We fit survey vehicles with each customer's instruments and deliver them to coastal sites. We need a tracked, uncrewed beach survey crawler that records one continuous ground profile from dry sand out through the surf.

1. Carry up to 160 kg of customer equipment, bolted to a deck, and supply it with Ethernet and at least 5 W at 12 V.
2. Record position, heading, attitude and depth.
3. Travel at 0.62 m/s. With full payload, climb a 10 degree beach and turn on the spot on dry sand.
4. Unladen, hold its ground in 2 m of water against a 1.5 m/s current from any side.
5. Work for 5 hours on one charge.
6. Stay dry inside at 100 m in sea water (IP 68).
7. Hold two antennas with 5/8-11 UNC studs at least 3 m above the ground. They must come down for the road without lifting gear.
8. Footprint no more than 2.1 m long and 1.7 m wide, to suit our trailers.
9. Mass on the trailer, batteries fitted: 213 kg. Anything lifted out routinely in the field: 25 kg at most.
10. When dead and with its belts locked, be dragged ashore by a rope at the rear: 5 kN, up to 30 degrees off line.
11. Stop on a radio command, and then hold on the 10 degree slope with full payload.
12. Twelve vehicles a year. This is a premium product: a lost survey day costs more than a better part, but the price still matters.

The maker is a small metal fabrication and machining shop. The volume pays for no moulds, and frames are welded by hand in jigs.

# The design

## What sand and surf ask for

On land the load is weight; in water it is the lack of it. I expect about 370 kg ready for surf, so 530 kg with payload. On a 10 degree slope that pulls back with 530 x 9.81 x sin 10 = 0.90 kN. In a 1.5 m/s current, an effective frontal area of 0.57 m2, mast included, gives 0.5 x 1025 x 0.57 x 1.5² = 0.66 kN of drag. At 100 m every sealed wall sees 1 MPa.

## Batteries inside the belts, open water between them

One central hull would be simple to wire. But the belts stand 763 mm apart, and a hull 200 mm high in that gap adds 0.15 m2 of frontal area, or 170 N at 1.5 m/s, and more buoyancy. So each track module carries two batteries inside its belt loop, and only a light tube bridge joins the modules.

The belt is a stock snowmobile track, 381 mm wide with 53 pitches of 76.2 mm. Its steel clips slide on polyethylene strips. Road wheels would run more easily, but each needs bearings and seals in sand. At an assumed friction of 0.2 the strips cost 5.2 kN x 0.2 = 1.0 kN laden, which the drives can afford.

The frame is welded from 6061 box tube with a 2 mm wall; its rails are 25 x 50 mm. Five screws hold each strip. The middle one fixes it and the others stand in slots, so the plastic can grow and shrink.

## Weight that can be taken out again

Without added weight the vehicle weighs about 0.9 kN under water. At a friction of 0.5 it grips with 0.45 kN, and the current pushes it away. Twelve bought lead blocks of 10 kg raise the submerged weight to about 2.0 kN and the grip to 1.0 kN. Steel would be cheaper, but it disturbs the heading sensor. The blocks lie low, on open trays under the batteries. With a battery drawn, they lift out through its bay while the belt stays on.

## Turning the drive through a right angle

A motor in line with the sprocket shaft is the obvious layout. Motor and reducer are 220 mm long, and the sprockets leave 152 mm between them. So the motor lies lengthwise and drives through a bevel pair.

A 3.2 N m servo motor, a 32:1 planetary reducer and 16:40 bevel teeth give 3.2 x 80 x 0.92 = 235 N m per side, with 350 at peak. At the sprocket's 158 mm pitch radius, the laden climb takes 71 N m and the strips 82, together 153 per side. The reducer passes 235 / 2.5 = 94 N m before gear losses, against its rating of 110.

The peak belt pull is 2.2 kN. With as much again for belt tension, each of the two sprockets carries 2.2 kN, 41 mm outside the middle of its 6207 bearing: 90 N m on a 35 mm stainless shaft, or 21 MPa. The bearings sit in the gear case's covers, so belt tension never reaches the reducer.

The reducer is held by friction under four M5 screws. They must be class 12.9 and stay dry in the can; stainless ones don't clamp hard enough.

Sprockets and idler wheels are routed from HDPE. Stainless sleeves take the sprocket bolts' clamping force, which would creep the plastic. The idler axle slides 62 mm for tensioning: M8 studs set it and M10 bolts clamp it.

## A bridge that gets twisted

The worst stance is the laden vehicle on one sprocket and the opposite idler. I estimate 550 N m at the ends of the 40 mm cross tubes, still to be tested. A 10 mm wall gives 93 MPa against 110 for welded 6061; a 5 mm wall gives 128 and fails. The hangers are 20 mm plate, with milled sockets for the tubes.

At the rear, a 30 mm pin in two lugs takes the rope. The 5 kN at its middle, over 196 mm between lug centres, gives 245 N m and 95 MPa. With the rope 30 degrees off line, one lug may take it all: 2.5 kN sideways, 50 mm from the tube, and 4.3 kN of pull give just under 60 MPa at its root.

## Keeping 100 m of water out

The battery shell is too deep to mill and too weak if welded. It is cut from our own extrusion, whose middle web props the wide walls. The die is a special tool, and a tonne of profile lasts about three years.

The other aluminium housings are milled or turned, and the gyro's tube is acetal. Lids and caps seal on O-rings. The junction box floor is the hardest worked that I find: 180 x 200 mm and 8 mm thick, at about 180 MPa against a yield of 240.

Each shaft end has a mud seal outside a pressure seal, on a replaceable wear sleeve. Anodising, insulating washers and six zinc anodes slow corrosion; how long the anodes last is still to be worked out.

## Antennas on a folding mast

A free-standing mast would catch about 120 N of the current over its wetted 1.7 m, or 100 N m at its foot. Across screw rows 32 mm apart that is 3 kN on a 5 mm deck. Four guys to the bridge take it instead, and the foot becomes a simple hinge. The mast is a bought carbon windsurfing mast. With the guys unhooked and its cables freed, it folds aft by hand.

## Power, stopping and cables

Four 51.2 V, 40 Ah batteries hold 8.2 kWh. Each has its own fuse, manager and contacts, so three can bring the vehicle home. Their cables join in pairs and run to the junction box, from which one cable goes to each drive. Outside leads end in wet-mate connectors, except at the antennas, and the battery and drive cables leave no powered pins when unplugged.

A radio stop ends the computer's heartbeat. The watchdog then opens the drive contactors and the motor brakes close. Each brake holds 3.2 x 80 = 256 N m at the sprocket, against 71 on the slope.

## How twelve a year are made and serviced

Tubes are sawn, plates laser-cut, and frames and bridge welded in jigs, then anodised whole. Motors, reducers, gears, bearings and most electronics are bought; the power board is our own.

Each module gets its side housing, drive, hubs and sprockets, ballast, batteries, idler and strips, then its belt, worked on with the idler forward. The bridge is bolted between the modules with M8 screws, then come mast, guys and cables. Batteries slide out sideways, and a peg lets them seat only one way round.

## Check against the brief

- **Payload, 160 kg:** to be tested. The worst stance leaves only 18% for shock, so a laden vehicle must cross rocks slowly. Fatigue at the tubes' welds isn't in that sum and has to be worked out before release; if it governs, the cross tubes must be larger.
- **Payload supply:** met, Ethernet and 6 W.
- **Survey data:** met while the antennas are above water, with satellite receiver, gyro, heading sensor and depth logger.
- **Speed:** met on firm ground, 0.62 m/s at 37.5 rpm. There is no margin, and slip in soft sand comes off it. On soft sand it is therefore missed. May it be slower there? A faster gear would take torque from the laden turn.
- **Laden climb:** to be tested. Slope and strips take 153 of 235 N m, and the drag of soft sand comes on top.
- **Laden turn on sand:** to be tested. I estimate 290 N m, above the rating and under the peak, so for seconds only.
- **Current, 1.5 m/s:** to be tested. Head on, 0.66 kN meets 1.0 kN of grip. Broadside it is about 0.9 kN, with almost no margin, and wave lift is left out. The design can't be released until that lift is worked out. The trays are full, so any more lead needs places of its own.
- **Five hours:** to be tested. It allows 1.6 kW on average; at the full 2.25 kW the charge lasts 3.6 hours.
- **100 m:** missed with the mast on, since the antennas and their plugs have no depth rating; with it off and its two coax ports capped, to be tested under pressure. Diving with the mast on needs antennas and plugs rated for 10 bar, which cost more; ones that fit the 5/8-11 mounts are still to be found. The hardest-worked wall that I find reaches 180 of 240 MPa.
- **Antennas:** met, at 3.34 m, and folded by hand.
- **Footprint:** met with the mast taken off, 1.92 x 1.53 m with the idlers fully back. The folded mast reaches about 2 m beyond the rear, so for the trailer its hinge bolt is drawn.
- **Trailer mass, 213 kg:** missed. I expect about 250 kg with the lead out. The pressure walls and the bridge can't give that back. Can the buyer's trailers carry 259 kg, with batteries at the 24.2 kg allowed below, or may three of them travel apart, leaving 259 - 3 x 24.2 = 186 kg? Two apart would leave 211, too near the limit until a vehicle has been weighed.
- **25 kg lifts:** to be tested. A battery comes to about 22 kg only with 6.1 kg cell modules; ordinary 8 kg modules make it 26. Weigh one before ordering. The order caps a module at 7.2 kg, for a battery of 22 + 2 x 1.1 = 24.2 kg; a maker who can keep to that is still to be found.
- **Rope, 5 kN:** pin and lugs hold by calculation, at 95 of 240 MPa and 60 of 110; the whole path is to be proof-pulled.
- **Stop and hold:** met by calculation. The stop button sits between the belts, so bystanders must keep clear and rely on the radio. A stop by hand from either end is missed. Each end needs a further stop button, within reach without leaning between the belts; 0.18 m of length is left for both. Still to be worked out are their brackets, clear of the rope and the folded mast, and sealed cables that put them in series with the first button.
- **Cost:** not costed. The bought parts, the extrusion die and our own hours must be priced first.

## A stop within reach, and weight to settle

The end buttons, the coax caps and the rated antennas and plugs aren't in the model that follows. Its release waits for them, for the sums on weld fatigue and wave lift, for a maker who can keep to the module limit, and for the buyer's two answers.

design.py (build123d, millimetres) builds the pieces and their assembly, and ends with product, the parts list, where each made piece names the folder of its shop programs. Part 1 of 5:

FILE: design.py
"""Amphibious tracked beach survey crawler: two track modules, a tube bridge, deck housings and a guyed antenna mast.
+y is forward, +x is the vehicle's right. In a track module, u runs outward from the middle of the belt."""
import math
from collections import defaultdict, namedtuple

from build123d import *


UP = (Align.CENTER, Align.CENTER, Align.MIN)
DOWN = (Align.CENTER, Align.CENTER, Align.MAX)
UNF_5_8, UNF_7_16 = 15.875, 11.11  # bulkhead threads 5/8-18 and 7/16-20
UNC_5_8_PITCH = 2.309  # survey antenna mount 5/8-11
THREAD_PITCH = {3: 0.5, 4: 0.7, 5: 0.8, 6: 1, 8: 1.25, 10: 1.5, 16: 2, UNF_5_8: 1.411, UNF_7_16: 1.27}
TAP_RUNOUT = 2  # pitches of drilled hole under a blind thread
LEAD_IN, M8_HOLE, M10_HOLE = 1, 8.5, 10.5
EDGE_BREAK = 0.3  # on cut edges that a hand meets
Holes = namedtuple("Holes", "face spots d depth pitch through sink", defaults=(0, True, None))  # sink: a counterbore's diameter and depth


def tapped(face, spots, d, depth, through=False):
    return Holes(face, spots, d, depth, THREAD_PITCH[d], through)


def tap_drill(holes):
    core = holes.d - holes.pitch
    return round(core + 0.01, 1) if core < 13 else round(2 * core) / 2


def ring(radius, count, start=0):
    return [(radius * math.cos(a), radius * math.sin(a)) for a in (math.radians(start + k * 360 / count) for k in range(count))]


def corners(x, y):
    return [(-x, -y), (x, -y), (x, y), (-x, y)]


def pair(x, y=0):
    return [(-x, y), (x, y)]


def top(z):
    return Plane.XY.offset(z)


def under(z=0):
    return Plane((0, 0, z), x_dir=(1, 0, 0), z_dir=(0, 0, -1))


def wall(x, y, z, facing):
    """An upright face through a point, looking along an angle counted from +x towards +y; its own y is up."""
    a = math.radians(facing)
    return Plane((x, y, z), x_dir=(-math.sin(a), math.cos(a), 0), z_dir=(math.cos(a), math.sin(a), 0))


CENTRE = [(0, 0)]
CORD, GROOVE_W, GROOVE_DEPTH = 2.5, 3.3, 1.95  # O-rings, squeezed 22%
BIG_CORD, BIG_GROOVE_W, BIG_GROOVE_DEPTH = 3.5, 4.3, 2.8  # battery lids

# ---- Belts: snowmobile track 15 x 159 inches, 3 inch pitch
BELT_W, BELT_PITCH, BELT_T, TREAD_H = 381, 76.2, 6, 20
SPROCKET_TEETH, RUN_PITCHES = 13, 20
BELT_BARS = 2 * RUN_PITCHES + SPROCKET_TEETH
WHEEL_R, RUN_Z, BELT_BEND_R = 155, 167, 150  # the slide strips hold both runs a little wider than the wheels
TRACK_X, AXLE_Y, AXLE_Z = 572, RUN_PITCHES * BELT_PITCH / 2, RUN_Z + BELT_T + TREAD_H
WINDOW_W, WINDOW_L = 26, 46
CLIP_W, CLIP_L, CLIP_H, CLIP_T = 24, 35, 10, 1
TREAD_ROWS = [[(-178, -40), (40, 178)], [(-184, -134), (-76, -26), (26, 76), (134, 184)], [(-188, -132), (-100, -62), (-25, 25), (62, 100), (132, 188)]]
TREAD_ROOT, TREAD_TIP, TREAD_NOTCH, TREAD_NOTCH_PITCH, RIDGE_H = 22, 8, 6, 20, 3
DRIVE_LUG_U, GUIDE_LUG_U = 89, 152
LUG_W, LUG_ROOT, LUG_TIP, LUG_H = 22, 30, 14, 14

# ---- Track frame
RAIL_U, RAIL_Z, RAIL_W, RAIL_H, RAIL_WALL = 116, 120, 25, 50, 2
RAIL_REAR, RAIL_FRONT = -740, 520
FRAME_U, BAY_Z, FRAME_Z = RAIL_U + RAIL_W / 2, RAIL_Z - RAIL_H / 2, RAIL_Z + RAIL_H / 2
TIE_L, TIE_YS = 2 * RAIL_U - RAIL_W, (-440, RAIL_FRONT - RAIL_H / 2)
STRAP_T, PEG_D, PEG_L = 8, 6, 14  # the peg enters only a service lid, so a battery seats one way round
REAR_POST_Y, FLOOD_D = -595, 6
STRIP_T, STRIP_REAR, STRIP_RAMP = 20, -620, (30, 12)
STRIP_NOSE_W = 9  # the ends taper over their ramps, and lead the belt's lugs in
STRIP_SCREW_YS = [-560 + 255 * k for k in range(5)]
STRIP_FIXED_Y, STRIP_FLOAT = STRIP_SCREW_YS[2], 4  # the middle screw fixes a strip; under the others, set snug in slots, it grows and shrinks with the heat
STRIP_SCREW, STRIP_SCREW_HEAD = (5, 20), (11.8, 1, 9, 2.75, 3)  # ISO 7380-2: flange across and thick, head across and high, key
RIVET_NUT_D, RIVET_NUT_HEAD_D, RIVET_NUT_HEAD_T, RIVET_NUT_L, RIVET_NUT_THREAD = 7, 10, 1, 9.5, 5.5  # M5, as set
PLATE_T = 8  # straps and brackets on the rails' faces
STRAP_W, STRAP_L, POST_STRAP_W = 44, 270, 30
STRUT_L, STRUT_W, STRUT_RISE, STRUT_Z = 115, 22, 35, 70
RIB_L, RIB_W, RIB_T, RIB_Z = 100, 45, 6, 132
PAD_W, PAD_TIP_W, PAD_T, PAD_LOW, PAD_KNEE, PAD_HIGH, PAD_BOLT = 130, 64, 10, 73, 100, 146, (48, 86)

# ---- Idler and tensioner
IDLER_U, IDLER_T, IDLER_AXLE_D, BUSH_PLAY = 52, 20, 25, 0.2  # the wheels run 6 inside the drive lugs; pressing takes 0.05 of the play
WHEEL_HOLE_R, WHEEL_HOLES, IDLER_HOLE_D, SPROCKET_HOLE_D = 94, 7, 70, 60
BUSH_D, BUSH_L, HUB_SEAL_D, HUB_SEAL_W = 28, 30, 32, 5
BUSH_SEAT_D = BUSH_D - 0.06
IDLER_HUB_U, IDLER_HUB_D, IDLER_HUB_BORE, IDLER_FLANGE_D, IDLER_FLANGE_T = IDLER_U + IDLER_T + 1, 44, 26, 74, 16
IDLER_SCREWS, HUB_SEAL_U = ring(30, 4, 45), IDLER_HUB_U - HUB_SEAL_W - 0.5
SPACER_D, SPACER_WAIST_D, SPACER_RIM, SPACER_FLOOR, SPACER_PLAY = 38, 31, 12, 11, 0.4  # a cup on each axle end spreads the bolt's 20 kN: 62 MPa on the axle, 41 on the bracket
SPACER_SEAT_D, SPACER_SEAT_L = IDLER_AXLE_D - BUSH_PLAY - 0.04, 20  # pressed home; a puller draws it off by its waist
OUTER_SPACER_U, IDLER_AXLE_U = IDLER_HUB_U + SPACER_PLAY, FRAME_U - SPACER_FLOOR
TENSION_RANGE, TENSION_SLOT_W = (-30, 32), 16.4
SLIDER_L, SLIDER_W, SLIDER_H, SPACER_SLOT_W, SPACER_SLOT_DEPTH = 24, 16, 10.5, 16.1, 3  # the block's tongue runs in the bracket and keys the axle's cup
BRACKET_FRONT, BRACKET_REAR, BRACKET_NOSE, BRACKET_Z = 72, -82, 54, 138
BRACKET_WINDOW = [(-44, 46), (46, 24), (46, 112), (28, 112)]
BLOCK_REAR, BLOCK_FRONT, BLOCK_H, BLOCK_T = -26, 14, 26, 20
STUD_L, STUD_SEAT = 100, 12  # M8, on the line of the axle
TENSION_LUG_Y, TENSION_LUG_W, TENSION_LUG_H, TENSION_LUG_T = -60, 40, 24, 10

# ---- Drive, in sizes from the crossing of its two axes
BEVEL_MODULE, BEVEL_FACE, PINION_TEETH, WHEEL_TEETH, BEVEL_SHIFT, BACKLASH = 4, 30, 16, 40, 0.35, 0.2  # flanks: 740 MPa rated, 900 at peak, 1270 with twice that torque
REDUCER_RATIO = 32
CASE_R, CASE_U, CASE_BACK, CASE_BORE, PINION_BORE = 100, 47, 94, 164, 76
CASE_FOOT, CASE_BLEND, CASE_FLAT = 162, 45, 99  # the filler and drain plugs seat on the flats
SUMP_D, SUMP_W = 184, 52  # the case is hollowed between its rows of screws
CASE_RING_D, PINION_RING_D, SMALL_RING_D = 170, 80, 68  # O-ring bores
COVER_T, COVER_PILOT, PILOT_PLAY, COVER_BOSS_D, COVER_BOSS_U = 6, 3, 0.06, 104, 62
COVER_HUB_D, COVER_RECESS_D, COVER_FLAT = 96, 158, CASE_BACK - 1  # the cartridge's screws are wet, and their holes end blind in the hub
BEARING_D, BEARING_OD, BEARING_W, BEARING_U = 35, 72, 17, 39  # 6207
END_FLOAT = 0.1  # behind each outer ring
CARTRIDGE_U, CARTRIDGE_D, CARTRIDGE_T, CARTRIDGE_NOSE_D, CARTRIDGE_L = 60, 96, 7, 63, 16
SEAL_D, SEAL_OD, SEAL_W, SEAL_STOP_D, SEAL_STOP_W = 40, 52, 7, 47, 1.5  # DIN 3760; each seal is pressed against the stop from its own side
WEAR_SLEEVE_L, WEAR_SLEEVE_LEAD, BOND_GAP = 20.5, 2.5, 0.04
GEAR_SEAT_D, GEAR_SEAT_END, GEAR_HUB_D, SHAFT_COLLAR_D, SHAFT_U = 40, 23, 56, 46, 114
JOURNAL_U = BEARING_U + BEARING_W + WEAR_SLEEVE_L
HUB_U, HUB_L, HUB_D, HUB_FLANGE_D, HUB_FLANGE_T = 78, 38, 50, 88, 9
HUB_BORE, HUB_TAPER = 34, 1 / 10  # the end screw's 20 kN seats the hub with 36 MPa, which carries 225 N m without the key
SPROCKET_U, SPROCKET_T, SPROCKET_DISH_D = 76, 25, 256
SPROCKET_RECESS = HUB_U + HUB_FLANGE_T - SPROCKET_U
SPROCKET_WEB = SPROCKET_T - SPROCKET_RECESS
BOLT_SLEEVE_D, BOLT_SLEEVE_PRESS, BOLT_SLEEVE_RIM_D, BOLT_SLEEVE_RIM_T = 14, 0.08, 20, 2  # the sprocket's bolts clamp steel on steel, and the plastic bears 4.1 MPa at peak
DOWEL_D, DOWEL_L, SPROCKET_BOLT_R = 6, 16, 36  # the dowel stands in line with the key, so both sprockets of a shaft fit only in step
END_WASHER_D, END_WASHER_T = 38, 12
SHAFT_KEY, WHEEL_KEY, SHAFT_KEY_SINK = (32, 10, 8), (56, 12, 8), 5  # DIN 6885 A
KEY_SEATS, SHAFT_KEYS = [(-95, HUB_BORE - 2), ((GEAR_SEAT_END - BEARING_U) / 2, GEAR_SEAT_D), (95, HUB_BORE - 2)], [SHAFT_KEY, WHEEL_KEY, SHAFT_KEY]
KEY_ROOF = 0.3
MOUNT_W, MOUNT_H, MOUNT_T, MOUNT_CORNER, MOUNT_SCALLOP_D = 140, 200, 16, 20, 52
Can = namedtuple("Can", "d bore seat groove ring screws")  # ring: the O-ring's bore, which the groove stretches by about 1
CAN_SCREW_R, GYRO_SCREW_R = 65.5, 60.5
MOTOR_CAN, GYRO_CAN = Can(140, 120, 122, 118, 117, ring(CAN_SCREW_R, 6, 30)), Can(130, 110, 112, 108.3, 107, ring(GYRO_SCREW_R, 6, 30))  # the gyro's rings are squeezed harder, as its acetal tube grows in sun and water
CAN_FRONT_SCREWS = ring(CAN_SCREW_R, 2, 25) + ring(CAN_SCREW_R, 2, -25)  # beside the gear case: the can draws back into the front battery's bay with the belt on
CAN_WAIST_D, CAN_L, CAN_BANDS, CAN_SLOPE, CAN_PORT = 126, 292, (18, 236), 16, 254
CAN_SEAT_L, SPIGOT_L, SPIGOT_PLAY, SPIGOT_GROOVE = 14, 12, 0.1, 5
CAP_T, CAP_HOLLOW_D, PORT_FLAT_R, PORT_FLAT_D = 10, 108, 68, 32
NEMA_SIDE, NEMA_HOLES, NEMA_PILOT, NEMA_SHAFT, NEMA_CORNER = 86, corners(34.8, 34.8), 73, 14, 5  # NEMA 34, 117.5 across its corners
REDUCER_NOSE_D, REDUCER_NOSE_L, REDUCER_FLANGE, REDUCER_D, REDUCER_L, REDUCER_SHAFT = 50, 28, 8, 80, 88, 30
MOTOR_L, MOTOR_FRAME_L, MOTOR_FLANGE, MOTOR_KEY, MOTOR_KEY_SINK = 132, 96, 10, (20, 5, 5), 3
PINION_TOE, PINION_BACK, PINION_HUB_D, PINION_WASHER = 52, 90, 44, (28, M10_HOLE, 4)
SPLINE_D, SPLINE_MODULE, SPLINE_TEETH = 25, 1.25, 18  # DIN 5480; its flanks bear 22 MPa at peak
REDUCER_AT = CASE_BACK + MOUNT_T + SPIGOT_L
COVER_SCREWS, CARTRIDGE_SCREWS, SPROCKET_BOLTS, CASE_BOLTS = ring(CASE_R - 6, 8, 22.5), ring(42.5, 4, 45), ring(SPROCKET_BOLT_R, 6, 30), corners(34, 72)

# ---- Batteries
VOLTS, DRIVE_AMPS, PHASE_AMPS, CHARGE_AMPS = 51.2, 22, 20, 12
PACK_AMPS = math.ceil(2 * DRIVE_AMPS / 3)  # with one of the four batteries out
BATTERY_Y, BATTERY_PITCH, BATTERY_H, SHELL_L, BATTERY_LID_T = -36, 380, 170, 345, 15
BATTERY_W, STRAP_YS = 2 * FRAME_U, [BATTERY_Y + k * BATTERY_PITCH for k in (-1, 0, 1)]
SHELL_WALL, SHELL_CORNER, SHELL_WEB, SHELL_BOSS = 7, 28, 4, (12, 20, 4)
SHELL_RECESS, SHELL_RECESS_AT, SHELL_RECESS_DEPTH = (88, 246, 12), (54, 135), 2  # in top and bottom, where the web props them
SKID_CHAMFER, LID_POCKET, LID_POCKET_X = 5, (98, 144, 16), 54
BLIND_POCKET_DEPTH, SERVICE_POCKET_DEPTH = 8.5, 5.5  # the web props the blind lid; the service lid spans the whole shell
CELLS_AT = 2.75  # the gap behind and round each module, in which its foam pads are squeezed by a third
CELLS_W, CELLS_H, CELLS_L, CELLS_CORNER = (BATTERY_W - SHELL_WEB) / 2 - SHELL_WALL - 2 * CELLS_AT, BATTERY_H - 2 * (SHELL_WALL + CELLS_AT), 272, 26
CELLS_X, LINER = (SHELL_WEB + CELLS_W) / 2 + CELLS_AT, (20, 250, 5)
LINK_SPAN, TERMINAL_Y, TERMINAL_D, TERMINAL_H, BALANCE_Y = 30, 42, 14, 10, -50
FUSE_SPAN, FUSE_D, FUSE_L, TAG_W, TAG_T, INSERT_D = 42, 17.5, 26, 12, 1, 9  # BS 88 bolt-tag fuse
TERMINAL_X, TERMINAL_HOLE_D, BALANCE_WINDOW = CELLS_X - LINK_SPAN / 2, TERMINAL_D + 1, (36, 14, 4)
PANEL_AT, PANEL_W, PANEL_H, PANEL_T, WEB_CUT, WEB_CUT_R, FOAM_T = CELLS_AT + CELLS_L, 240, 130, 8, (42, 155), 11, 4
BATTERY_LID_SCREWS, PANEL_SCREWS, BATTERY_BOLT_Z = corners(BATTERY_W / 2 - 7.5, BATTERY_H / 2 - 7.5), [(0, -70), (0, 70)], 45
BATTERY_BOLT_AT = 8.5  # from the lid's sealing face, clear of its groove
BATTERY_BOLT_Y = (BATTERY_PITCH - SHELL_L) / 2 - BATTERY_BOLT_AT
BMS_Y, FUSE_POST = -8, (CELLS_X + TERMINAL_X, TERMINAL_Y - FUSE_SPAN)
PANEL_WINDOWS = [(pair(CELLS_X, BALANCE_Y), BALANCE_WINDOW), (pair(CELLS_X, TERMINAL_Y - 4), (62, 28, 6)), (pair(36, BMS_Y), (46, 36, 6))]

# ---- Ballast: lead blocks between the lower rails, on a tray under each battery, keep the belts on the bed in surf
BALLAST_W, BALLAST_L, BALLAST_H, BALLAST_EDGE_R = 200, 100, 45, 4
BALLAST_PITCH, BALLAST_STUD_U, BALLAST_STUD, BALLAST_WASHER = 105, 50, (6, 50), (18, 6.4, 1.6)  # each block drops over two studs
BALLAST_YS = [k * BALLAST_PITCH for k in (-1, 0, 1)]
TRAY_W, TRAY_L, TRAY_T, TRAY_WINDOW = 130, BATTERY_PITCH - RAIL_H, 10, (70, 300, 10)  # from tie to tie; sand washes out through it and beside it

# ---- Milled housings: outer sizes of the tub, wall, floor, inside corner, and the lid screws' distance from the edges
Housing = namedtuple("Housing", "length width depth wall floor corner inset")
SIDE_BOX = Housing(284, 170, 42, 7, 8.5, 28, 8)
UPRIGHT_BOX = Housing(115, 150, 85, 7, 7, 20, 6)
JUNCTION = Housing(200, 220, 60, 10, 8, 16, 6)
LID_T, HOUSING_EDGE_R, GROOVE_OUT = 10, 4, 3.5  # the groove's middle lies so far outside the pocket
LID_PROBE_AT, CAP_PROBE_R, SHELL_PROBE_AT = (60, 72), 46, (85, 325)  # the leak probes in the track modules, each at its housing's lowest side
SIDE_BOX_Y, SIDE_UNIT_X, SIDE_UNIT_Y, SIDE_PORTS = -568, -52, 38, [(90, -45), (90, 0), (90, 45)]
UPRIGHT_X, UPRIGHT_GAP_Y, UPRIGHT_GAP, UPRIGHT_BEVEL = 167, -59, 28, 9
JUNCTION_Y, JUNCTION_PORT_Z = 440, 34
JUNCTION_FEET = pair(94.5, -30) + pair(94.5, 103)
BOARD_L, BOARD_W, BOARD_T, BOARD_SCREWS, STANDOFF_H = 172, 130, 1.6, corners(53, 60), 8
BLADE_FUSES = dict(F1=(-51, -3), F2=(51, -3), F3=(-20, -14), F4=(-25.5, 40.5), F5=(-74, 3), **{f"F{k}": (x, -40.5) for k, x in enumerate((-44.6, -34.5, 29.4, 39.5), 6)})
FUSE_PEG_D = 2.4  # under the middle of each blade fuse's holder
LEAK_PROBE, LEAK_PROBE_AT = (20, 8, 3), (30, 86)  # on the floor, under the level of the board's pins
STOP_AT, STOP_D, STOP_H = (78, 88), 24, 18

# ---- Bridge and deck
BRIDGE_Z, CROSS_YS = 289, (-660, 570)
CROSS_D, CROSS_WALL = 40, 10
HANGER_T = 20  # takes the twist when the laden vehicle stands on two corners
CROSS_X = TRACK_X - FRAME_U - HANGER_T
SOCKET_L, SOCKET_PLAY = 16, 0.2  # the cross tubes enter the hangers and are welded from both sides
TUBE_D, TUBE_WALL, DECK_TUBE_WALL, TUBE_X, DECK_TUBE_YS = 32, 5, 3, 325, (-190, 80)  # the walls carry the load as welded
LENGTH_TUBE_SHORT, DECK_TUBE_SHORT = 14, 8  # a notched end stops so far from the axis of the tube that it meets
HANGER_BOLTS, HANGER_HEAD_R, HANGER_LEG, HANGER_LEG_W = [(120, RAIL_Z), (170, RAIL_Z), (120, -RAIL_Z)], 28, REAR_POST_Y - CROSS_YS[0], RAIL_H
DECK_W, DECK_L, DECK_T, MAST_Y = 600, 320, 5, -55
DECK_Z = BRIDGE_Z + TUBE_D / 2 + DECK_T
DECK_BOLTS = [(x, y - MAST_Y) for y in DECK_TUBE_YS for x in (-282, 282)]
DECK_CABLE_HOLE, DECK_CABLE_D, GROMMET_BORE = (256, UPRIGHT_GAP_Y - MAST_Y), 42, 34
PAYLOAD_HOLES = corners(284, 100)  # M8, for the legs of a load rack that straddles the housings
DECK_SLOT, DECK_SLOTS = (14, 40), [(246, y) for y in (-100, -52, 44, 92)]
DECK_WINDOWS = [((-200, 8), (110, 150, 15)), ((UPRIGHT_X, -68), (84, 66, 12)), ((UPRIGHT_X, 60), (84, 66, 12))]  # drains under the housings
BRACE_OUTLINE, BRACE_WINDOW = [(310, 12.1), (310, 35), (30, 260)], [(-220, 42), (220, 42), (0, 220)]
BRACE_SCREW_YS, CROSS_SCREW_XS = (31, 240), (265, 295)
TUBE_BAND_X, TUBE_BAND_W, TUBE_BAND_T, BRACE_NOTCH_D = sum(CROSS_SCREW_XS) / 2, 4.8, 1.3, 10
EYE_BOSS_W, EYE_BOSS_TOP = 20, CROSS_D / 2 + 21  # welded on top, so that no hole weakens the tube where it bends most
TOW_NEWTONS = 5000  # drags the laden, ballasted vehicle up a beach on locked belts
TOW_BACK, TOW_LUG_X, TOW_LUG_W, TOW_LUG_T, TOW_EYE_D = 70, 88, 36, 20, 50  # one lug alone takes the rope 30 degrees off line with 58 MPa at its weld
TOW_PIN_D, TOW_HEAD_D, TOW_THREAD, TOW_STUD_L = 30, 36, 16, 30
TOW_COLLAR_X, TOW_COLLAR_D, TOW_COLLAR_W, SET_SCREW = 24, 45, 16, (8, 8)  # DIN 705 A
TOW_RELIEF_D, TOW_RELIEF_L, TOW_WASHER, TOW_PLAY, WASHER_T = 13, 3, (40, 17, 6), 0.3, 1.6
TOW_HEAD_X = TOW_LUG_X + TOW_LUG_T
TOW_SHOULDER_X = TOW_HEAD_X + TOW_PLAY  # the nut tightens on the shoulder, not across the lugs
TOW_RELIEF_X = TOW_SHOULDER_X + TOW_WASHER[2] - 0.5  # beyond the washer's seat
WELD_CHAMFER = 1.5  # filled, and dressed flush
RAIL_SLEEVE, DECK_SLEEVE = (14, 9, RAIL_W), (12, 7, TUBE_D)  # welded through the tubes, so that bolts clamp solid metal
ANODE_D, ANODE_T = 40, 10
GYRO_X, GYRO_Y, GYRO_END, GYRO_END_T, GYRO_L = -200, -150, 136, 12, 230
GYRO_UNIT_D, GYRO_UNIT_L, GYRO_UNIT_SCREWS = 80, 74, ring(46, 4, 45)
GYRO_HOLLOW_D, GYRO_CAP_HOLLOW_D = 80, 98
HOSE_CLAMP_AT, HOSE_CLAMP_W, HOSE_CLAMP_T, WORM_D, WORM_L = 216, 12, 0.7, 10, 20
GYRO_SEAT = GYRO_END_T + SPIGOT_L
SADDLE_W, SADDLE_H, SADDLE_T, SADDLE_Y, GYRO_FOOT_X = 110, 24, 15, 45, 46

# ---- Mast and rigging
MAST_ROWS = [(450, 52), (1200, 52), (2290, 44), (2370, 44), (3250, 35), (3400, 35)]  # height, diameter
MAST_WALL, MAST_BOLT_Z = 2, 480 - DECK_Z  # a cross bolt clocks the mast and keeps it on its spigot
CLEVIS_D, CLEVIS_H, CLEVIS_FLOOR, CLEVIS_GAP, MAST_PIN_Z, CLEVIS_SCREWS = 78, 66, 16, 30, 46, corners(26, 16)
CLEVIS_FLAT = 33
TONGUE_LOW, TONGUE_HIGH, SPIGOT_NECK_D, MAST_SPIGOT_L, MAST_PLAY = 30, 90, 54, 120, 0.3  # the tongue is long enough to fold flat
COLLAR_Z, COLLAR_D, COLLAR_T, COLLAR_EYE_R = 2322, 124, 15, 50
GUY_ANGLE = 62  # from the x axis, in plan
COLLAR_EYES = corners(COLLAR_EYE_R * math.cos(math.radians(GUY_ANGLE)), COLLAR_EYE_R * math.sin(math.radians(GUY_ANGLE)))
SLIT_W, CLAMP_SEAT, COLLAR_SCREW_X, HEAD_SCREW_X = 3.5, 14, 36, 33
COLLAR_SPOT_D, COLLAR_SPOT_Y = 13, 44  # a spot face in the rim, on which the clamp screw's drills start square
DISC_Z, DISC_D, DISC_T, ANTENNAS = 3335, 160, 2, [(-40, -92), (-40, 92)]
HEAD_R, HEAD_ARM_W, PUCK_D, PUCK_H, PUCK_STUD = 28, 28, 35, 34, 24
DECK_EYE, COLLAR_EYE = (8, 13, 30, 8), (6, 25, 16, 6)  # thread, shank, eye, wire
SNAP_HOOK, QUICK_LINK = (84, 24, 8), (36, 12, 5)  # inside length and width, wire
TURNBUCKLE_L, GUY_EYE_L, GUY_D = 220, 62, 4
ROPE_D, ROPE_TOP_Z, ROPE_KNOT = 12, 3080, (0, -550, 1230)
LANYARD_D, LANYARD_RISE = 5, 70

# ---- Wet-mate connectors: thread and its length, hexagon across flats and high, locking thread and its end, nose, sleeve and its end, whole length,
Connector = namedtuple("Connector", "thread stem flats hex_h lock lock_end nose sleeve sleeve_end length contacts pin male")
POWER = Connector(UNF_5_8, 11, 22, 8, 20, 20, 30, 33, 45, 72, 4, 3, False)
MICRO = Connector(UNF_7_16, 11, 16, 7, 14, 16, 24, 22, 34, 55, 4, 1, False)
KEY = Connector(UNF_7_16, 11, 19, 8, 17, 20, 27, 30, 45, 72, 2, 2, False)
CONNECTORS = {"Power": POWER, "Motor": POWER._replace(nose=23, male=True), "Charge": POWER._replace(lock=18, contacts=3, male=True),
              "Battery": POWER._replace(flats=24, lock=22, contacts=5, male=True), "Twin battery": POWER._replace(flats=26, lock=24, sleeve=35, contacts=7),
              "Heading": POWER._replace(lock=16, pin=1.5, male=True), "Key": KEY,
              "Micro": MICRO, "Computer": MICRO._replace(contacts=12), "Ethernet": MICRO._replace(contacts=6), "Coax": MICRO._replace(contacts=1, pin=4)}
CONTACT_L = 8
ELBOW_AT, ELBOW_L = 56, 50
FORK_Y, FORK_L, FORK_W, FORK_H, FORK_LEG = 205, 45, 30, 17, 6.5  # the moulded joint of two battery cables
FORK_DROP, BAND_W, BAND_T = (TUBE_D + FORK_H) / 2, 7.6, 1.8
PACK_CABLE_D, TWIN_CABLE_D = 10.5, 12.5  # 4 mm2 cores, with a CAN pair and the enable wire in their gaps

# ---- Bought electronic units: case sizes and their sockets (plug, middle of the mouth, way out)
PLUG_SIZES = {"XT60": (15.5, 8.2, 8), "XT90": (21, 10, 10), "MR60": (19, 8, 8), "SMA": (8, 8, 4), "RJ45": (11.8, 8.2, 14), **{f"JST XH {n}": (2.5 * n + 2.3, 5.7, 5) for n in (2, 3, 4, 6, 10, 11)}}
CONTACTS = {"XT60": (3.5, pair(3.6)), "XT90": (4.5, pair(5.5)), "SMA": (4, CENTRE)}
Unit = namedtuple("Unit", "length width height sockets")
X_OUT, Z_OUT, EAR_L, EAR_T = (1, 0, 0), (0, 0, 1), 10, 3
BALANCE_PLUG, GYRO_SOCKET, ANTENNA_SOCKET = "JST XH 11", ("JST XH 4", (0, 20, GYRO_UNIT_L), Z_OUT), ("SMA", (0, 0, -PUCK_STUD), (0, 0, -1))
SERVO_DRIVE = Unit(64, 56, 20, {"power": ("XT90", (18, 17, 20), Z_OUT), "can": ("JST XH 2", (-5, 19, 20), Z_OUT), "motor": ("MR60", (18, -17, 20), Z_OUT),
                                "brake": ("JST XH 3", (-22, 17, 20), Z_OUT), "encoder": ("JST XH 6", (-18, -12, 20), Z_OUT), "leak": ("JST XH 2", (0, 0, 20), Z_OUT)})
BMS = Unit(130, 50, 14, {"pack": ("XT60", (0, 12, 14), Z_OUT), "out": ("XT60", (-45, 4, 14), Z_OUT), "low": (BALANCE_PLUG, (-20, -16, 14), Z_OUT), "high": (BALANCE_PLUG, (20, -16, 14), Z_OUT),
                         "link": ("JST XH 3", (-52, -16, 14), Z_OUT), "leak": ("JST XH 2", (40, 16, 14), Z_OUT)})
RADIO = Unit(110, 60, 26, {"aerial": ("SMA", (55, 0, 16), X_OUT), "port 1": ("JST XH 4", (55, 19, 16), X_OUT), "port 2": ("JST XH 4", (55, -19, 16), X_OUT)})
DATA_RADIO = RADIO._replace(sockets={**RADIO.sockets, "leak": ("JST XH 2", (55, -19, 6), X_OUT)})
COMPUTER = Unit(110, 60, 30, {"bus": ("JST XH 10", (55, 13, 18), X_OUT), "lan": ("JST XH 6", (55, -15, 18), X_OUT), "leak": ("JST XH 2", (55, 21, 7), X_OUT)})
SWITCH = Unit(110, 60, 27, {"lan": ("JST XH 6", (55, 19, 12), X_OUT), "service": ("JST XH 4", (55, -1, 12), X_OUT), "payload": ("JST XH 6", (55, -19, 12), X_OUT), "feed": ("JST XH 2", (55, 19, 22), X_OUT)})
SENSOR = Unit(58, 42, 24, {"data": ("JST XH 4", (-10, 0, 24), Z_OUT)})
LOGGER = SENSOR._replace(sockets={**SENSOR.sockets, "probe": ("JST XH 2", (14, 0, 24), Z_OUT)})
BRAKE_RESISTOR, BRAKE_RESISTOR_AT, BRAKE_RESISTOR_BASE = Unit(56, 24, 12, {}), (-45, 84), 4


def ears(unit, x=0, y=0):
    return [(x + side * (unit.length + EAR_L) / 2, y) for side in (-1, 1)]


def lid_screws(box):
    return corners(box.length / 2 - box.inset, box.width / 2 - box.inset)


# ---- Hole tables, each in its piece's own coordinates
RAIL_HOLES = [Holes(top(RAIL_H / 2), [(y, 0) for y in STRIP_SCREW_YS], RIVET_NUT_D, RAIL_WALL)]
UPPER_RAIL_BOLTS, LOWER_RAIL_BOLTS = (Holes(wall(0, -RAIL_W / 2, 0, -90), [(y - math.copysign(a, y), 0) for y in CROSS_YS for a, z in HANGER_BOLTS if z * level > 0], RAIL_SLEEVE[0], RAIL_W) for level in (1, -1))
STRIP_HOLES = Holes(top(STRIP_T), RAIL_HOLES[0].spots, 5.5, STRIP_T, sink=(12.5, 11))
STRIP_RECESSES = Holes(under(), STRIP_HOLES.spots, RIVET_NUT_HEAD_D + 1, RIVET_NUT_HEAD_T, through=False)
STRIP_SLOT_SPOTS = [(y, 0) for y in STRIP_SCREW_YS if y != STRIP_FIXED_Y]
FLOOD_HOLE = Holes(top(RAIL_H / 2), CENTRE, FLOOD_D, RAIL_H)
TUBE_FLOOD_HOLE = Holes(under(-TUBE_D / 2), pair(480), FLOOD_D, 2 * TUBE_WALL)  # where the tube bends least
DECK_FLOOD_HOLE = TUBE_FLOOD_HOLE._replace(spots=CENTRE)
DECK_TUBE_HOLE = Holes(top(TUBE_D / 2), [(DECK_BOLTS[1][0] - TUBE_X / 2, 0)], DECK_SLEEVE[0], TUBE_D)
EYE_BOSS_HOLE = tapped(wall(0, EYE_BOSS_TOP, EYE_BOSS_W / 2, 90), CENTRE, DECK_EYE[0], DECK_EYE[1] + 2)
CROSS_SCREWS = tapped(wall(0, -CROSS_D / 2, 0, -90), [spot for x in CROSS_SCREW_XS for spot in pair(x)], 5, CROSS_WALL, True)
BRACE_HOLES = Holes(top(DECK_T), [(0, y) for y in BRACE_SCREW_YS], 6, DECK_T)
MIDDLE_TUBE_HOLES = tapped(top(TUBE_D / 2), [(y - (CROSS_YS[1] - CROSS_YS[0]) / 2, 0) for y in BRACE_SCREW_YS], 5, TUBE_WALL, True)
TOW_BAR_HOLE = Holes(wall(0, TOW_HEAD_D / 2, TOW_HEAD_X + TOW_STUD_L / 2, 90), CENTRE, 6, TOW_HEAD_D)  # for a tommy bar
TOW_LUG_HOLE = Holes(top(TOW_LUG_T), [(-TOW_BACK, 0)], TOW_PIN_D, TOW_LUG_T)
TOW_COLLAR_HOLE = tapped(wall(TOW_COLLAR_D / 2, 0, TOW_COLLAR_W / 2, 0), CENTRE, SET_SCREW[0], (TOW_COLLAR_D - TOW_PIN_D) / 2 + 1, True)
STRAP_ANODE_HOLE = tapped(top(STRAP_T), CENTRE, 6, STRAP_T, True)
STRAP_PEG_HOLE = Holes(top(STRAP_T), [(BATTERY_BOLT_Y, 0)], PEG_D - 0.02, STRAP_T)
BALLAST_HOLES = Holes(top(BALLAST_H), pair(BALLAST_STUD_U), 6.6, BALLAST_H, sink=(26, 16))
TRAY_HOLES = tapped(top(TRAY_T), [spot for y in BALLAST_YS for spot in pair(BALLAST_STUD_U, y)], BALLAST_STUD[0], TRAY_T, True)
HANGER_SOCKET = Holes(top(HANGER_T), [(0, BRIDGE_Z - AXLE_Z)], CROSS_D + SOCKET_PLAY, HANGER_T)
HANGER_HOLES = Holes(top(HANGER_T), HANGER_BOLTS, 9, HANGER_T)
HANGER_ANODE_HOLE = tapped(top(HANGER_T), [(HANGER_LEG, -40)], 6, HANGER_T, True)
TENSION_LUG_HOLE = Holes(top(TENSION_LUG_T), CENTRE, 9, TENSION_LUG_T)
BLOCK_HOLES = [Holes(under(-SLIDER_H), CENTRE, M10_HOLE, BLOCK_T + SLIDER_H), tapped(wall(BLOCK_REAR, 0, BLOCK_T / 2, 180), CENTRE, 8, STUD_SEAT + 2)]
IDLER_WHEEL_HOLES = Holes(top(IDLER_T), IDLER_SCREWS, 6.6, IDLER_T, sink=(11, 6.5))
IDLER_HUB_HOLES = [tapped(face, IDLER_SCREWS, 6, IDLER_FLANGE_T, True) for face in (top(IDLER_U), under(-IDLER_U))]
IDLER_AXLE_HOLES = [tapped(face, CENTRE, 10, 20) for face in (top(IDLER_AXLE_U), under(-IDLER_AXLE_U))]
SHAFT_HOLES = [tapped(face, CENTRE, 10, 20) for face in (top(SHAFT_U), under(-SHAFT_U))]
CASE_HOLES = [tapped(top(CASE_U), COVER_SCREWS, 6, 16), tapped(under(-CASE_U), COVER_SCREWS, 6, 16), tapped(wall(-CASE_BACK, 0, 0, 180), [(y, x) for x, y in CASE_BOLTS], 8, 16)]
FILLER_HOLES = [tapped(wall(0, side * CASE_FLAT, 0, 90 * side), CENTRE, UNF_7_16, MICRO.stem, True) for side in (1, -1)]
COVER_HOLES = [Holes(top(CASE_U + COVER_T), COVER_SCREWS, 6.6, COVER_T), tapped(top(CARTRIDGE_U), CARTRIDGE_SCREWS, 5, 11)]
CARTRIDGE_HOLES = Holes(under(), CARTRIDGE_SCREWS, 5.5, CARTRIDGE_T)
HUB_HOLES = tapped(under(), SPROCKET_BOLTS, 8, HUB_FLANGE_T, True)
HUB_DOWEL_HOLE = Holes(under(), [(SPROCKET_BOLT_R, 0)], DOWEL_D - 0.02, HUB_FLANGE_T)
SPROCKET_HOLES = Holes(under(SPROCKET_RECESS), SPROCKET_BOLTS, BOLT_SLEEVE_D, SPROCKET_WEB)
SPROCKET_DOWEL_HOLE = Holes(SPROCKET_HOLES.face, HUB_DOWEL_HOLE.spots, DOWEL_D + 1, DOWEL_L - HUB_FLANGE_T + 2, through=False)
MOUNT_FRONT_HOLES = Holes(under(), CAN_FRONT_SCREWS, 4.5, MOUNT_T, sink=(8, 4.5))
MOUNT_REAR_HOLES = [Holes(top(MOUNT_T), CASE_BOLTS, 9, MOUNT_T, sink=(14, 8.5)), tapped(top(MOUNT_T + SPIGOT_L), NEMA_HOLES, 5, 10), tapped(top(MOUNT_T), corners(*PAD_BOLT), 10, MOUNT_T, True)]
CAN_PORT_HOLE = tapped(wall(-PORT_FLAT_R, 0, CAN_PORT, 180), CENTRE, UNF_5_8, 9, True)
CAN_TEST_HOLE = tapped(wall(PORT_FLAT_R, 0, CAN_PORT, 0), CENTRE, UNF_7_16, 9, True)
CAN_END_HOLES = [tapped(under(), CAN_FRONT_SCREWS, 4, 12), tapped(top(CAN_L), MOTOR_CAN.screws, 4, 12)]
CAP_DRIVE_HOLES = tapped(top(CAP_T), ears(SERVO_DRIVE), 3, 6)
CAP_PORT_HOLE = tapped(under(), CENTRE, UNF_7_16, CAP_T, True)
CAP_TEST_HOLE = CAP_PORT_HOLE._replace(spots=[(32, 0)])
SHELL_HOLES = [tapped(under(), BATTERY_LID_SCREWS, 6, 14), tapped(top(SHELL_L), BATTERY_LID_SCREWS, 6, 14)]
SHELL_PANEL_HOLES = tapped(top(PANEL_AT), PANEL_SCREWS, 6, 14)
SHELL_PORT_HOLE = tapped(wall(-BATTERY_W / 2, -20, 314, 180), CENTRE, UNF_5_8, SHELL_WALL, True)
SHELL_VALVE_HOLE = tapped(SHELL_PORT_HOLE.face, [(-45, 0)], UNF_7_16, SHELL_WALL, True)
BATTERY_LID_HOLES = Holes(top(BATTERY_LID_T), BATTERY_LID_SCREWS, 6.6, BATTERY_LID_T, sink=(11, 6.5))
BATTERY_EDGE_HOLES = [tapped(wall(side * BATTERY_W / 2, 0, BATTERY_BOLT_AT, 90 - 90 * side), pair(BATTERY_BOLT_Z), 6, 16) for side in (-1, 1)]
BATTERY_PEG_HOLES = [Holes(holes.face, CENTRE, PEG_D + 1, PEG_L - STRAP_T + 3, through=False) for holes in BATTERY_EDGE_HOLES]
PANEL_HOLES = [Holes(top(PANEL_T), PANEL_SCREWS, 6.6, PANEL_T), tapped(top(PANEL_T), ears(BMS, 0, BMS_Y), 3, PANEL_T, True), Holes(top(PANEL_T), [FUSE_POST], INSERT_D, PANEL_T)]
SIDE_BOX_FEET = tapped(under(), lid_screws(SIDE_BOX), 6, 14)
SIDE_LID_HOLES = [tapped(top(LID_T), SIDE_PORTS, UNF_7_16, LID_T, True), tapped(under(), ears(RADIO, SIDE_UNIT_X, -SIDE_UNIT_Y) + ears(RADIO, SIDE_UNIT_X, SIDE_UNIT_Y), 3, 6),
                  tapped(top(LID_T), [(120, -22)], UNF_7_16, LID_T, True)]
UPRIGHT_FEET = tapped(wall(0, -UPRIGHT_BOX.width / 2, UPRIGHT_BOX.depth / 2, -90), corners(UPRIGHT_BOX.length / 2 - 5.5, 22), 5, 13)
UPRIGHT_LID_HOLES = [tapped(under(), ears(SENSOR), 3, 6)]
UPRIGHT_SIDE_PORTS = {side: [tapped(wall(side * UPRIGHT_BOX.length / 2, y, 42, 90 - 90 * side), CENTRE, UNF_7_16, UPRIGHT_BOX.wall, True) for y in (42, -42)] for side in (-1, 1)}
HEADING_PORTS = [tapped(wall(UPRIGHT_BOX.length / 2, -10, 30, 0), CENTRE, UNF_5_8, UPRIGHT_BOX.wall, True), *UPRIGHT_SIDE_PORTS[-1]]
DEPTH_PORTS = [tapped(wall(-UPRIGHT_BOX.length / 2, 40, 20, 180), CENTRE, UNF_7_16, UPRIGHT_BOX.wall, True), *UPRIGHT_SIDE_PORTS[1]]
JUNCTION_SOCKETS = {  # connector, x, y, facing
    "left battery": ("Twin battery", -64, -JUNCTION.width / 2, -90), "gyro": ("Micro", -29, -JUNCTION.width / 2, -90), "heading": ("Micro", 0, -JUNCTION.width / 2, -90),
    "depth": ("Micro", 29, -JUNCTION.width / 2, -90), "right battery": ("Twin battery", 64, -JUNCTION.width / 2, -90),
    "computer": ("Computer", -JUNCTION.length / 2, -60, 180), "left drive": ("Power", -JUNCTION.length / 2, 40, 180),
    "receiver": ("Micro", JUNCTION.length / 2, -60, 0), "right drive": ("Power", JUNCTION.length / 2, 40, 0),
    "enable": ("Key", -62, JUNCTION.width / 2, 90), "charge": ("Charge", -10, JUNCTION.width / 2, 90)}
JUNCTION_PORTS = {name: tapped(wall(x, y, JUNCTION_PORT_Z, facing), CENTRE, CONNECTORS[kind].thread, JUNCTION.wall, True) for name, (kind, x, y, facing) in JUNCTION_SOCKETS.items()}
RESISTOR_HOLES = tapped(top(JUNCTION.floor), ears(BRAKE_RESISTOR, *BRAKE_RESISTOR_AT), 3, 5)
JUNCTION_HOLES = [tapped(top(JUNCTION.floor), BOARD_SCREWS, 3, 5), tapped(under(), [(x, -y) for x, y in JUNCTION_FEET], 5, 13)]
JUNCTION_TEST_HOLE = tapped(wall(60, JUNCTION.width / 2, JUNCTION_PORT_Z, 90), CENTRE, UNF_7_16, JUNCTION.wall, True)
STOP_HOLE = tapped(top(LID_T), [STOP_AT], UNF_7_16, LID_T, True)
GYRO_TUBE_HOLES = tapped(under(), ring(GYRO_SCREW_R, 4, 45), 4, 14)

GYRO_CORNER_HOLES = Holes(under(), GYRO_TUBE_HOLES.spots, 4.5, GYRO_END_T, sink=(8, 4))
GYRO_CAP_SCREWS = tapped(top(GYRO_L), GYRO_CAN.screws, 4, 12)
GYRO_JACK_HOLES = tapped(under(), pair(27, 55), 4, GYRO_END_T, True)  # outside the seal; longer screws in them push the tube off
GYRO_END_HOLES = [tapped(top(GYRO_SEAT), GYRO_UNIT_SCREWS, 4, 10), tapped(wall(0, -GYRO_END / 2, GYRO_END_T / 2, -90), pair(GYRO_FOOT_X), 6, 13)]
SADDLE_HOLES = tapped(wall(0, 0, SADDLE_T / 2, -90), pair(GYRO_FOOT_X), 5, 13)
CLEVIS_HOLES = [tapped(under(), CLEVIS_SCREWS, 6, 13), Holes(wall(CLEVIS_FLAT, 0, MAST_PIN_Z, 0), CENTRE, 10.2, 2 * CLEVIS_FLAT)]
TONGUE_HOLE = Holes(wall(CLEVIS_GAP / 2 - SPIGOT_PLAY, 0, MAST_PIN_Z, 0), CENTRE, 10.2, CLEVIS_GAP)
MAST_BOLT_HOLE = Holes(wall(0, -MAST_ROWS[0][1] / 2, MAST_BOLT_Z, -90), CENTRE, 6.1, MAST_ROWS[0][1])


def cap_holes(can):
    return Holes(top(CAP_T), can.screws, 4.5, CAP_T)


def tub_holes(box):
    return tapped(top(box.depth), lid_screws(box), 4, 12)


def lid_holes(box):
    return Holes(top(LID_T), lid_screws(box), 4.5, LID_T, sink=(8, 4))


def clamp_holes(x, outside):
    """The screw across a slit: a counterbore from the outside, a clearance hole, and the thread beyond the slit."""
    sink = (11, outside - CLAMP_SEAT) if outside > CLAMP_SEAT else None
    return [Holes(wall(x, -outside, COLLAR_T / 2, -90), CENTRE, 6.6, outside, sink=sink), tapped(wall(x, SLIT_W / 2, COLLAR_T / 2, -90), CENTRE, 6, CLAMP_SEAT - SLIT_W / 2, not sink)]


# ======== Features that many pieces share
def drill(*tables):
    for holes in tables:
        with Locations([holes.face.location * Pos(*spot) for spot in holes.spots]):
            Cylinder(holes.d / 2, holes.depth, align=DOWN, mode=Mode.SUBTRACT)
            if holes.pitch and not holes.through:
                Cylinder(tap_drill(holes) / 2, holes.depth + TAP_RUNOUT * holes.pitch, align=DOWN, mode=Mode.SUBTRACT)
            if holes.sink:
                Cylinder(holes.sink[0] / 2, holes.sink[1], align=DOWN, mode=Mode.SUBTRACT)


def half_section(*points):
    """The sketch of a turned piece from its corners: (diameter, z), or (diameter, z, chamfer)."""
    spots, outline = [Vector(p[0] / 2, p[1]) for p in points], []
    for k, (here, point) in enumerate(zip(spots, points)):
        neighbours = (spots[k - 1], spots[(k + 1) % len(spots)])
        outline += [here + (other - here).normalized() * point[2] for other in neighbours] if len(point) > 2 else [here]
    with BuildSketch(Plane.XZ) as section:
        with BuildLine():
            Polyline(*outline, close=True)
        make_face()
    return section.sketch


def turn(*points, mode=Mode.ADD):
    revolve(half_section(*points), axis=Axis.Z, mode=mode)


def rod(d, low, high, mode=Mode.ADD):
    with Locations((0, 0, low)):
        Cylinder(d / 2, high - low, align=UP, mode=mode)


def round_groove(face, bore):
    with BuildSketch(face) as groove:
        Circle((bore + CORD + GROOVE_W) / 2)
        Circle((bore + CORD - GROOVE_W) / 2, mode=Mode.SUBTRACT)
    extrude(groove.sketch, amount=-GROOVE_DEPTH, mode=Mode.SUBTRACT)


def lid_groove(face, line, width=GROOVE_W, depth=GROOVE_DEPTH):
    length, breadth, radius = line
    with BuildSketch(face) as groove:
        RectangleRounded(length + width, breadth + width, radius + width / 2)
        RectangleRounded(length - width, breadth - width, radius - width / 2, mode=Mode.SUBTRACT)
    extrude(groove.sketch, amount=-depth, mode=Mode.SUBTRACT)


def seal_line(box):
    return box.length - 2 * (box.wall - GROOVE_OUT), box.width - 2 * (box.wall - GROOVE_OUT), box.corner + GROOVE_OUT


BATTERY_SEAL_LINE = (BATTERY_W - SHELL_WALL, BATTERY_H - SHELL_WALL, SHELL_CORNER + SHELL_WALL / 2)


def can_spigot(can, z):
    """The plug that enters a can, with the groove of its O-ring."""
    d, low, high = can.seat - SPIGOT_PLAY, z + SPIGOT_GROOVE - GROOVE_W / 2, z + SPIGOT_GROOVE + GROOVE_W / 2
    turn((0, z), (d, z), (d, low), (can.groove, low), (can.groove, high), (d, high), (d, z + SPIGOT_L, LEAD_IN), (0, z + SPIGOT_L))


def keyway_roof(bore, key, sink):
    return bore / 2 - sink + key[2] + KEY_ROOF


def hub_keyway(bore, key, sink):
    Box(keyway_roof(bore, key, sink), key[1], 400, align=(Align.MIN, Align.CENTER, Align.CENTER), mode=Mode.SUBTRACT)


def key_seat(z, d, sink):
    return Plane((d / 2 - sink, 0, z), x_dir=(0, 0, 1), z_dir=(1, 0, 0))


def shaft_keyway(z, d, key, sink):
    with BuildSketch(key_seat(z, d, sink)) as slot:
        SlotOverall(*key[:2])
    extrude(slot.sketch, amount=key[2], mode=Mode.SUBTRACT)


def box_tube(width, thickness, start, end):
    with BuildSketch(Plane.YZ.offset(start)) as section:
        RectangleRounded(width, RAIL_H, 2 * thickness)
        RectangleRounded(width - 2 * thickness, RAIL_H - 2 * thickness, thickness, mode=Mode.SUBTRACT)
    extrude(section.sketch, amount=end - start)


def round_tube(d, thickness, length):
    with BuildSketch(Plane.YZ) as section:
        Circle(d / 2)
        Circle(d / 2 - thickness, mode=Mode.SUBTRACT)
    extrude(section.sketch, amount=length / 2, both=True)


# ======== Belt
def belt_loop(offset):
    """A line so far outside the belt's inner face, with x forward and y up: arcs over the wheels and the strips' ends, and their tangents."""
    front, rear, high = RAIL_FRONT - STRIP_RAMP[0], STRIP_REAR + STRIP_RAMP[0], RUN_Z - BELT_BEND_R
    bends = [(Vector(x, y), offset + (BELT_BEND_R if y else WHEEL_R)) for x, y in [(AXLE_Y, 0), (front, high), (rear, high), (-AXLE_Y, 0), (rear, -high), (front, -high)]]
    spans = list(zip(bends, bends[1:] + bends[:1]))
    normals = [(b - a).normalized().rotate(Axis.Z, -math.degrees(math.acos((ra - rb) / (b - a).length))) for (a, ra), (b, rb) in spans]
    with BuildLine() as loop:
        for k, ((a, ra), (b, rb)) in enumerate(spans):
            RadiusArc(a + normals[k - 1] * ra, a + normals[k] * ra, -ra)
            Line(a + normals[k] * ra, b + normals[k] * rb)
    return loop.wire()


def belt_stations(phase=0):
    """The places of the cross bars in the middle of the carcass, their z outward; the first lies straight ahead of the sprocket."""
    loop = belt_loop(BELT_T / 2)
    first = loop.param_at_point((AXLE_Y + WHEEL_R + BELT_T / 2, 0))
    spots = [(loop @ t, loop % t) for t in ((first + (k + phase) / BELT_BARS) % 1 for k in range(BELT_BARS))]
    return [Plane((0, p.X, p.Y), x_dir=(1, 0, 0), z_dir=Vector(0, way.Y, -way.X) * p.cross(way).Z).location for p, way in spots]


def belt_bar(spans):
    """The notched tread lugs and the inner lugs of one cross bar."""
    root, crest, half = BELT_T / 2 - 1, BELT_T / 2 + TREAD_H, TREAD_NOTCH / 2
    with BuildPart() as bar:
        with BuildSketch(Plane.XZ):
            for a, b in spans:
                Polygon((a, root), (b, root), (b - half, crest), (a + half, crest), align=None)
                count = round((b - a) / TREAD_NOTCH_PITCH)
                with Locations([(a + k * (b - a) / count, crest) for k in range(1, count)]):
                    Polygon((-half, 0), (0, -TREAD_NOTCH), (half, 0), align=None, mode=Mode.SUBTRACT)
        extrude(amount=TREAD_ROOT, both=True)
        with BuildSketch(Plane.YZ):
            Polygon(*pair(TREAD_ROOT / 2, root), *pair(-TREAD_TIP / 2, crest), align=None)
        extrude(amount=BELT_W / 2, both=True, mode=Mode.INTERSECT)
        with BuildSketch(Plane.YZ):  # the ridge over the cross rod
            Polygon(*pair(TREAD_TIP, root), *pair(-TREAD_TIP / 2, root + RIDGE_H), align=None)
        extrude(amount=BELT_W / 2 - 1, both=True)
        with Locations(pair(RAIL_U)):
            Box(CLIP_W, CLIP_L, CLIP_H, mode=Mode.SUBTRACT)
        with BuildSketch(*[Plane.YZ.offset(u) for u in (-GUIDE_LUG_U, -DRIVE_LUG_U, DRIVE_LUG_U, GUIDE_LUG_U)]):
            Polygon(*pair(LUG_TIP / 2, -BELT_T / 2 - LUG_H), *pair(-LUG_ROOT / 2, -root), align=None)
        extrude(amount=LUG_W / 2, both=True)
    return bar.part


def make_belt():
    bars = [belt_bar(spans) for spans in TREAD_ROWS]
    with BuildPart() as belt:
        with BuildSketch(Plane.YZ):
            make_face(belt_loop(BELT_T).edges())
            make_face(belt_loop(0).edges(), mode=Mode.SUBTRACT)
        extrude(amount=BELT_W / 2, both=True)
        with Locations([station * Pos(*spot) for station in belt_stations(0.5) for spot in pair(RAIL_U)]):
            Box(WINDOW_W, WINDOW_L, 4 * BELT_T, mode=Mode.SUBTRACT)
        add([station * bars[k % len(bars)] for k, station in enumerate(belt_stations())])
    return belt.part


def make_belt_clips():
    with BuildPart() as clip:
        Box(CLIP_W, CLIP_L, CLIP_H)
        Box(CLIP_W, CLIP_L - 2 * CLIP_T, CLIP_H - 2 * CLIP_T, mode=Mode.SUBTRACT)
    with BuildPart() as clips:
        with Locations([station * Pos(*spot) for station in belt_stations() for spot in pair(RAIL_U)]):
            add(clip.part)
    return clips.part


# ======== Track frame
def make_rail(*bolts):
    with BuildPart() as rail:
        box_tube(RAIL_W, RAIL_WALL, RAIL_REAR, RAIL_FRONT)
        drill(*RAIL_HOLES, *bolts)
    return rail.part


ARM_L = AXLE_Y - CASE_BACK - MOUNT_T - PAD_T - RAIL_FRONT
FRAME_TIE, FRAME_POST, DRIVE_ARM = (RAIL_H, TIE_L), (RAIL_W, 2 * BAY_Z), (RAIL_H, ARM_L)


def make_frame_member(width, length):
    with BuildPart() as member:
        box_tube(width, RAIL_WALL, -length / 2, length / 2)
        drill(FLOOD_HOLE)
    return member.part


def make_sleeve(d, bore, length):
    with BuildPart() as sleeve:
        turn((bore, 0), (d, 0, WELD_CHAMFER), (d, length, WELD_CHAMFER), (bore, length))
    return sleeve.part


def make_drive_pad():
    with BuildPart() as pad:
        with BuildSketch() as outline:
            Polygon(*pair(PAD_W / 2, PAD_LOW), (PAD_W / 2, PAD_KNEE), *pair(-PAD_TIP_W / 2, PAD_HIGH), (-PAD_W / 2, PAD_KNEE), align=None)
            fillet(outline.vertices(), 12)
            with Locations(pair(*PAD_BOLT)):
                Circle(11 / 2, mode=Mode.SUBTRACT)
        extrude(amount=PAD_T)
    return pad.part


def make_arm_rib():
    with BuildPart() as rib:
        with BuildSketch():
            Polygon((RIB_T, 0), (RIB_W, 0), (RIB_W, RIB_T), (RIB_T, RIB_L), (0, RIB_L), (0, RIB_T), align=None)
        extrude(amount=RIB_T)
    return rib.part


def make_battery_strap():
    with BuildPart() as strap:
        with BuildSketch():
            RectangleRounded(STRAP_W, STRAP_L, 4)
            with Locations(corners(BATTERY_BOLT_Y, BATTERY_BOLT_Z)):
                Circle(7 / 2, mode=Mode.SUBTRACT)
        extrude(amount=STRAP_T)
        drill(STRAP_ANODE_HOLE, STRAP_PEG_HOLE)
    return strap.part


def make_housing_strap():
    with BuildPart() as strap:
        with BuildSketch():
            RectangleRounded(POST_STRAP_W, STRAP_L, 4)
            with Locations([(0, y) for x, y in SIDE_BOX_FEET.spots if x > 0]):
                Circle(7 / 2, mode=Mode.SUBTRACT)
        extrude(amount=PLATE_T)
    return strap.part


def make_ballast_tray():
    with BuildPart() as tray:
        with BuildSketch():
            RectangleRounded(TRAY_W, TRAY_L, 2)
            RectangleRounded(*TRAY_WINDOW, mode=Mode.SUBTRACT)
        extrude(amount=TRAY_T)
        drill(TRAY_HOLES)
    return tray.part


def make_ballast_block():
    with BuildPart() as block:
        Box(BALLAST_W, BALLAST_L, BALLAST_H, align=UP)
        fillet(block.edges(), BALLAST_EDGE_R)
        drill(BALLAST_HOLES)
        chamfer(block.faces().sort_by(Axis.Z)[0].inner_wires().edges(), LEAD_IN)
    return block.part


def make_idler_bracket():
    """Its origin is the idler's axis; the slot's ends stop the tension slide."""
    side = [(BRACKET_FRONT, BRACKET_Z), (RAIL_REAR + AXLE_Y, BRACKET_Z), (BRACKET_REAR, BRACKET_NOSE)]
    with BuildPart() as bracket:
        with BuildSketch() as outline:
            Polygon(*side, *[(x, -y) for x, y in side[::-1]], align=None)
            for level in (1, -1):
                Polygon(*[(x, level * y) for x, y in BRACKET_WINDOW[::level]], align=None, mode=Mode.SUBTRACT)
            fillet(outline.vertices(), 6)
            with Locations((sum(TENSION_RANGE) / 2, 0)):
                SlotOverall(TENSION_RANGE[1] - TENSION_RANGE[0] + SLIDER_L, TENSION_SLOT_W, mode=Mode.SUBTRACT)
            with Locations([(SIDE_BOX_Y + AXLE_Y + x, y) for x, y in SIDE_BOX_FEET.spots if x < 0]):
                Circle(7 / 2, mode=Mode.SUBTRACT)
        extrude(amount=PLATE_T)
    return bracket.part


def make_idler_strut():
    with BuildPart() as strut:
        with BuildSketch():
            Polygon((0, -STRUT_W / 2), (0, STRUT_W / 2), (-STRUT_L, STRUT_W / 2 - STRUT_RISE), (-STRUT_L, -STRUT_W / 2 - STRUT_RISE), align=None)
        extrude(amount=PLATE_T)
    return strut.part


def make_tension_lug():
    with BuildPart() as lug:
        with Locations(((TENSION_LUG_H - BLOCK_T) / 2, 0)):
            Box(TENSION_LUG_H, TENSION_LUG_W, TENSION_LUG_T, align=UP)
        drill(TENSION_LUG_HOLE)
    return lug.part


STRIP_FLANK = [(STRIP_REAR, STRIP_NOSE_W / 2), (STRIP_REAR + STRIP_RAMP[0], RAIL_W / 2), (RAIL_FRONT - STRIP_RAMP[0], RAIL_W / 2), (RAIL_FRONT, STRIP_NOSE_W / 2)]
STRIP_SIDE = [(STRIP_REAR, 0), (RAIL_FRONT, 0), *[(x, STRIP_T - STRIP_RAMP[1] * (y < RAIL_W / 2)) for x, y in STRIP_FLANK[::-1]]]


def make_slide_strip():
    with BuildPart() as strip:
        with BuildSketch(Plane.XZ):
            Polygon(*STRIP_SIDE, align=None)
        extrude(amount=RAIL_W / 2, both=True)
        with BuildSketch():
            Polygon(*[(x, -y) for x, y in STRIP_FLANK], *STRIP_FLANK[::-1], align=None)
        extrude(amount=STRIP_T, mode=Mode.INTERSECT)
        drill(STRIP_HOLES, STRIP_RECESSES)
        for face, width, depth in [(STRIP_HOLES.face, *STRIP_HOLES.sink), *[(holes.face, holes.d, holes.depth) for holes in (STRIP_HOLES, STRIP_RECESSES)]]:
            with BuildSketch(face):
                with Locations(STRIP_SLOT_SPOTS):
                    SlotCenterToCenter(2 * STRIP_FLOAT, width)
            extrude(amount=-depth, mode=Mode.SUBTRACT)
    return strip.part


# ======== Idler
def make_idler_wheel():
    with BuildPart() as wheel:
        turn((IDLER_HUB_D, 0), (2 * WHEEL_R, 0), (2 * WHEEL_R, IDLER_T), (IDLER_HUB_D, IDLER_T))
        with PolarLocations(WHEEL_HOLE_R, WHEEL_HOLES):
            Hole(IDLER_HOLE_D / 2)
        drill(IDLER_WHEEL_HOLES)
    return wheel.part
